**Kick-off: small spur gear for light machine drives**

Builders of small conveyors, feeders and instruments keep asking us for a spur gear that they can fit to a motor or machine shaft themselves. We want one in stock. It joins a range of several hundred sizes and will sell about 3,000 a year, made in batches.

What it has to fit:
- Shafts of 6 mm, tolerance h6. Some are plain round, some have a flat 0.5 mm deep. None has a keyseat.
- Gears and racks to ISO 53, module 1, 20 degrees.
- The commonest use is two of these gears together at 1:1, on parallel shafts 25 mm apart, within 0.03 mm.

What it has to do:
- Carry 1 N m steadily at up to 1,200 rpm, one shift a day, with grease.
- Not slip or break at 3 N m, which starts and brief jams can reach.
- Turn freely, with no more than 0.15 mm of play at the teeth between two new gears.
- Take up no more than 20 mm along the shaft.
- Weigh no more than 60 g, because the motors are small and start often.
- Go on, line up with its mate and come off again with ordinary hand tools, with no work on the shaft.
- Have nothing sticking out of it, once fitted, that could catch a sleeve or a cable.
- Stay free of rust for a year on an indoor shelf.

Works cost should be no more than 7 euros, packed. Customers compare this kind of part on price first.

We have grinding, broaching, milling, gear cutting and turning in house. Regular suppliers cover mouldings, castings, sintered parts, heat treatment, surface finishing, sheet metal and standard hardware.

# The design

### What the shafts and the mate already settle

Two equal gears at 25 mm centres each have a 25 mm pitch diameter. At module 1 that is 25 teeth, well above the 17 at which a 20 degree tooth starts to be undercut. The tip diameter is 27 mm and the root diameter 22.5 mm.

I rate the gear at 1.1 N m, a tenth over the steady load. The tooth force is then 1.1 / 0.0125 = 88 N. At the 3 N m peak it is 240 N. The harder question is how to pass 3 N m into a smooth 6 mm shaft that has no keyseat.

### Holding a smooth shaft

A keyway is out, because the shafts have nothing to take the key. A press fit or adhesive would hold, but the customer could not line the gear up or take it off with hand tools.

That leaves a split clamp or a set screw. A split clamp would not mark the shaft, but it needs a slitting cut and a cross screw with a head seat. A set screw needs one tapped hole. At 7 euros I take the set screw, but its mark must not stop the gear coming off again.

An M4 screw takes 2.2 N m of tightening. That gives about 2.2 / (0.2 x 0.004) = 2,750 N of clamp force. With a knurled cup point biting the shaft, I estimate 1,700 N of hold at the shaft surface, or 1,700 x 0.003 = 5.1 N m. An M3 takes about 0.9 N m and clamps with about 1,500 N. By the same proportion it would hold about 2.8 N m, under the 3 N m peak. So it is M4, and the hold must be tested.

### Why there is a hub

The shortest gear would put the screw straight through the toothed wheel. The gap between teeth is only 1.6 mm wide at the pitch circle, so a 4 mm hole would cut teeth away. The screw therefore needs a plain hub beside the wheel.

The hub projects 8 mm. The screw sits midway between the wheel and the rim chamfer, 3.7 mm from each, so its 4.6 mm countersink stays 1.4 mm clear of both.

The hub diameter is bounded from both sides:
- **Upper bound:** it must stay below the 22.5 mm root circle, so that the hob can run out over it without a relief groove.
- **Lower bound:** it must bury the screw. A 6 mm long screw seated on a round shaft ends 9 mm from the axis, so an 18 mm hub would leave its end flush at best.

At 20 mm, the screw ends 1 mm below the hub's crown on a round shaft and 1.5 mm below on a flat. The hob has 1.25 mm of radial clearance over the hub and 0.75 mm over the corner radius at its foot.

An 8 mm screw would stand 0.5 to 1 mm proud. A 5 mm screw would leave 3.55 mm of full thread engaged, less than its own diameter. The 6 mm screw keeps 4.55 mm.

### Face width against wear, length and mass

Tooth bending is not critical. With a Lewis factor of 0.34 and a 10 mm face, the root stress is 88 / (10 x 1 x 0.34) = 26 MPa, and 71 MPa at the peak.

Flank wear sets the width. Contact stress between two steel gears is about 473 x √(88 x 2 / (10 x 25)) = 400 MPa. A 6 mm face would raise it to about 510 MPa, which I don't want on unhardened flanks. A 12 mm face would bring the gear to 20 mm long and about 60 g, with nothing left of either limit. I choose 10 mm, which makes the gear 18 mm long.

### Steel, left soft

Acetal would be light and quiet, but the 71 MPa peak root stress is at or above its strength, and a screw thread in it would creep and lose the 2,750 N clamp force. Steel C45 carries both easily. Case hardening would lengthen flank life, but it adds a heat treatment and probably grinding afterwards. The cost aim decides against it.

The finish is hot black oxide with oil. The film is only a micrometre or two thick, so the bore and teeth need no allowance for it. Zinc plating would resist rust better, but it would build up on the fitted bore.

### Teeth that run freely

Each tooth is 0.04 mm thinner than the theoretical half pitch, so two gears have 0.08 mm of backlash at exact centres.

The bore is 6 H7, up to 6.012 mm, and an h6 shaft can be 5.992 mm. The screw pushes each gear off centre by up to half that difference, 0.010 mm. With 0.03 mm of centre error, the total shift is 0.05 mm, which changes the backlash by 0.05 x 2 x tan 20° = 0.036 mm. The play then runs from 0.044 to 0.116 mm, before cutting error.

About 1.6 tooth pairs share the load on average. The roots are rounded at 0.38 mm. The tooth tips are chamfered 0.8 mm at both ends, which stops just outside the pitch circle and removes the frail corners.

### Cutting it from bar

A sintering die would serve only this one size at 3,000 a year, and the screw hole would still have to be drilled and tapped. Bar stock uses tools shared with the rest of the range.

1. **Turn** the hub and tip diameter, drill the bore undersize and part off. The inside corner at the wheel has a 0.5 mm radius.
2. **Drill, countersink and tap** the screw hole through one hub wall. The countersink is 4.6 mm at the hub's crown, so it clears the M4 thread even where the curved surface falls away.
3. **Grip the hub**, which has 6.9 mm of straight length. Face the back, chamfer, and ream the bore. Reaming after tapping also removes the burr inside.
4. **Hob** the teeth on a mandrel, located from the reamed bore and the back face.
5. **Tumble, blacken and oil.**

### The bought screw and packing

The only bought part is an ISO 4029 M4 x 6 set screw, class 45H, with a knurled cup point and a 2 mm hexagon socket.

Wash the gear and gauge its bore and thread. Run the screw in from outside, point first, until 0.5 mm still stands proud. Its point is then 1.5 mm clear of the bore, so the gear slides straight on to a shaft. Oil and bag it. The customer turns the screw in 2 mm, just under three turns, to reach a flat.

### Check against the brief

- **Shafts and mating teeth:** met, with a 6 H7 bore and module 1, 20 degree teeth.
- **1 N m at 1,200 rpm:** to be tested. Bending is low, but the soft flanks will wear and pit in time, and they depend on regular grease. Each tooth is loaded 576,000 times in an eight-hour shift, so pitting life at 400 MPa must be worked out before release, and the buyer must be asked how many years it has to last. If it falls short, the flanks must be hardened.
- **3 N m without slip or breakage:** tooth strength is met, since 71 MPa, or about 140 MPa if the root notch doubles it, is well under the 305 MPa yield of normalised C45 bar. Slip is to be tested, with 5.1 N m estimated on a round shaft.
- **Free running, play under 0.15 mm:** to be tested on the first batch. The sizes give 0.044 to 0.116 mm, which leaves 0.034 mm at the upper end for cutting error.
- **Length of 20 mm:** met, 18 mm.
- **Mass of 60 g:** met, 53 g with the screw.
- **Hand tools:** lining up is met with a 2 mm key. Tightening is open, since 2.2 N m is above the 1.9 N m test torque of an ISO 2936 key of that size. Either the torque comes down or a stronger key is specified; at 1.9 N m the estimated hold is still 4.4 N m. Removal is met on a flat, whose 0.5 mm depth keeps the burr clear of the bore. On a plain shaft the cup raises a burr that can drag in the bore, so that is to be tested. If it drags, the bore needs a relief groove in line with the screw.
- **Nothing sticking out once fitted:** met, with the screw's end more than 0.7 mm inside its hole, measured from the lowest edge of the mouth.
- **A year on the shelf:** to be tested. The black film protects only while it is oiled and indoors.
- **7 euros:** not costed; a batch still has to be priced, packing included. Bar stock, soft steel, one screw and no keyway serve it.

One limit remains. The drive is held by friction and the bite of a single screw, so where a slip could hurt someone, a keyed gear should be used.

design.py (build123d, millimetres) builds the pieces and their assembly, and ends with product, the parts list, where each made piece names the folder of its shop programs. Its other words: bodies: what moves as one, the first standing still; joints: a tree, each at 0 in the pose drawn; order: each copy with the way it comes from, and how far; show: about six seconds of the product at work; stands: false if it is held, hung or bolted down; mounted: what a wall, door or bench holds; comes_out: pulls right out; spins: how it spins; part_of: the larger machine; yearly: how many are made in a year; spec: the ratings, loads, sizes and flows of such a product.

FILE: design.py
from math import acos, cos, pi, radians, sin, tan

from build123d import *


# Teeth: ISO 53 basic rack, to mesh with a module 1 gear or rack
MODULE = 1
TEETH = 25
PRESSURE_ANGLE = 20
BACKLASH = 0.04  # off each tooth's thickness
FACE_WIDTH = 10
TIP_CHAMFER = 0.8
ROOT_FILLET = 0.38 * MODULE
PITCH_R = MODULE * TEETH / 2
TIP_R = PITCH_R + MODULE
ROOT_R = PITCH_R - 1.25 * MODULE
BASE_R = PITCH_R * cos(radians(PRESSURE_ANGLE))

# Hub and bore
HUB_D = 20
HUB_LENGTH = 8
HUB_CHAMFER = 0.6
HUB_FILLET = 0.5
BORE_D = 6  # ISO 286 H7, for a 6 h6 shaft
BORE_CHAMFER = 0.5
SHAFT_FLAT = 0.5  # depth of the flat on a 6 mm motor shaft
LENGTH = FACE_WIDTH + HUB_LENGTH

# Set screw: ISO 4029 M4 x 6, for an ISO 2936 hexagon key; its knurled cup locks it on the shaft
SCREW_D = 4
SCREW_PITCH = 0.7
SCREW_LENGTH = 6
SCREW_CHAMFER = 0.45
SOCKET_AF = 2
SOCKET_MOUTH_D = 2.4  # lead-in for the key
SOCKET_DEPTH = 2.5
CUP_D = 2
CUP_DEPTH = 0.6
POINT_LENGTH = (SCREW_D - CUP_D) / 2
COUNTERSINK_D = 4.6  # at the hub's crown, to clear the thread all round the curved mouth
SCREW_AT = FACE_WIDTH + (HUB_LENGTH - HUB_CHAMFER) / 2  # midway between wheel and hub chamfer
SCREW_ANGLE = 37  # round the axis from the top tooth
SCREW_PROUD = 0.5  # as supplied, backed clear of the bore
SCREW_TOP = HUB_D / 2 + SCREW_PROUD
SCREW_TRAVEL = SCREW_TOP - SCREW_LENGTH - (BORE_D / 2 - SHAFT_FLAT)  # until it seats on the flat
SCREW_MOUTH = Rot(Z=SCREW_ANGLE) * Pos(HUB_D / 2, 0, SCREW_AT) * Rot(Y=90)

# Ratings, N m
RATED_TORQUE = 1.1  # lasting, limited by wear of the unhardened flanks
SCREW_TORQUE = 2.2  # tightening


def flank_point(radius, side):
    """A point on an involute flank of a tooth gap that lies on +x."""
    alpha, phi = radians(PRESSURE_ANGLE), acos(BASE_R / radius)
    half_gap = (pi * MODULE / 2 + BACKLASH) / (2 * PITCH_R)
    angle = half_gap + (tan(phi) - phi) - (tan(alpha) - alpha)
    return radius * cos(angle), side * radius * sin(angle)


def make_gear():
    with BuildPart() as gear:
        # Blank: wheel and hub in one, the back face on z = 0
        with BuildSketch(Plane.XZ) as blank:
            with Locations((BORE_D / 2, 0)):
                Rectangle(TIP_R - BORE_D / 2, FACE_WIDTH, align=Align.MIN)
                Rectangle((HUB_D - BORE_D) / 2, LENGTH, align=Align.MIN)
            bore_ends, hub_ends, tip_ends = blank.vertices().group_by(Axis.X)
            shoulder, rim = hub_ends.sort_by(Axis.Y)
            chamfer(bore_ends, BORE_CHAMFER)
            chamfer(tip_ends, TIP_CHAMFER)
            chamfer(rim, HUB_CHAMFER)
            fillet(shoulder, HUB_FILLET)
        revolve(axis=Axis.Z)

        # One tooth gap with rounded roots, repeated round the wheel
        with BuildSketch(mode=Mode.PRIVATE) as gap:
            outside = TIP_R + MODULE / 4
            radii = [BASE_R + (outside - BASE_R) * (i / 8) ** 2 for i in range(9)]
            with BuildLine():
                for side in (1, -1):
                    Line((0, 0), flank_point(BASE_R, side))
                    Spline([flank_point(radius, side) for radius in radii])
                Line(flank_point(outside, 1), flank_point(outside, -1))
            make_face()
            Circle(ROOT_R, mode=Mode.SUBTRACT)
            fillet(gap.vertices().group_by(Axis.X)[0], ROOT_FILLET)
        with BuildSketch():
            with PolarLocations(0, TEETH, start_angle=180 / TEETH):
                add(gap.sketch)
        extrude(amount=FACE_WIDTH, mode=Mode.SUBTRACT)

        # ISO 261 M4 thread through one wall of the hub
        with Locations(SCREW_MOUTH):
            CounterSinkHole(SCREW_D / 2, COUNTERSINK_D / 2, depth=HUB_D / 2, counter_sink_angle=90)
    return gear.part


def make_set_screw():
    with BuildPart() as screw:
        Cylinder(SCREW_D / 2, SCREW_LENGTH, align=(Align.CENTER, Align.CENTER, Align.MAX))
        chamfer(screw.edges().sort_by(Axis.Z)[-1], SCREW_CHAMFER)
        chamfer(screw.edges().sort_by(Axis.Z)[0], POINT_LENGTH)
        with Locations((0, 0, -SCREW_LENGTH)):  # the cup's knurl is drawn smooth
            Cone(CUP_D / 2, 0, CUP_DEPTH, align=(Align.CENTER, Align.CENTER, Align.MIN), mode=Mode.SUBTRACT)
        with BuildSketch():
            RegularPolygon(SOCKET_AF / 2, 6, major_radius=False)
        extrude(amount=-SOCKET_DEPTH, mode=Mode.SUBTRACT)
        Cone(0, SOCKET_MOUTH_D / 2, SOCKET_MOUTH_D / 2, align=(Align.CENTER, Align.CENTER, Align.MAX),
             mode=Mode.SUBTRACT)
    return screw.part


AXIS_HEIGHT = TIP_R
GEAR_PLACE = Pos(Z=AXIS_HEIGHT) * Rot(Y=90) * Rot(Z=180)
SCREW_PLACE = GEAR_PLACE * SCREW_MOUTH * Pos(Z=SCREW_PROUD)
SCREW_OUTWARD = list(SCREW_PLACE.z_axis.direction)
TURN_IN = -360 * SCREW_TRAVEL / SCREW_PITCH
TURN_OUT = 360 * (SCREW_LENGTH - SCREW_PROUD) / SCREW_PITCH

if __name__ == "__main__":
    assembly = Compound(children=[
        GEAR_PLACE * make_gear(),  # Gear-1
        SCREW_PLACE * make_set_screw(),  # Set screw-1
    ])

product = {
    "name": f"Hubbed steel spur gear, module {MODULE}, {TEETH} teeth",
    "yearly": 3000,
    "part_of": "gear drive of a small machine",
    "pieces": {
        "Gear": {"folder": "gear", "material": "steel C45", "finish": "blackened steel"},
        "Set screw": {
            "bought": f"ISO4029 M{SCREW_D}x{SCREW_LENGTH} set screw, class 45H, knurled cup point",
            "material": "alloy steel 42CrMo4", "finish": "blackened steel",
            "threads": [{"male": True, "d": SCREW_D, "pitch": SCREW_PITCH,
                         "from": [0, 0, 0], "to": [0, 0, POINT_LENGTH - SCREW_LENGTH]}],
        },
    },
    "bodies": {"gear": ["Gear-1"], "screw": ["Set screw-1"]},
    "joints": [
        # The inward stop is the flat of the machine's shaft, which is no piece here
        {"name": "clamp", "type": "screw", "on": "gear", "moves": "screw",
         "at": list(SCREW_PLACE.position), "axis": SCREW_OUTWARD, "pitch": SCREW_PITCH,
         "range": [TURN_IN, TURN_OUT], "comes_out": True},
    ],
    # The machine's shaft carries the gear by its bore and takes the tooth load
    "stands": False,
    "mounted": ["Gear-1"],
    # Gear and screw turn as one with that shaft, whose bearings are no joint here
    "spins": {"axis": [1, 0, 0], "at": [LENGTH / 2, 0, AXIS_HEIGHT]},
    "order": [
        {"put": ["Gear-1"]},
        {"put": ["Set screw-1"], "from": SCREW_OUTWARD, "travel": SCREW_LENGTH + 2},  # screwed in
    ],
    "show": [
        {"move": {"clamp": TURN_IN}, "seconds": 2},
        {"move": {"spin": 720}, "seconds": 4, "steady": True},
    ],
    "spec": {
        "size": [LENGTH, 2 * TIP_R, 2 * TIP_R],
        "grams": 53,
        "mates": [["Gear-1", f"gear module {MODULE}"], ["Gear-1", f"bore {BORE_D} H7"]],
        "loads": [
            # Tangential tooth force, without the separating force
            {"on": "Gear-1", "newtons": 1000 * RATED_TORQUE / PITCH_R, "way": [0, 1, 0],
             "at": [FACE_WIDTH / 2, 0, AXIS_HEIGHT + PITCH_R]},
            {"joint": "clamp", "newton_metres": SCREW_TORQUE},
        ],
    },
}
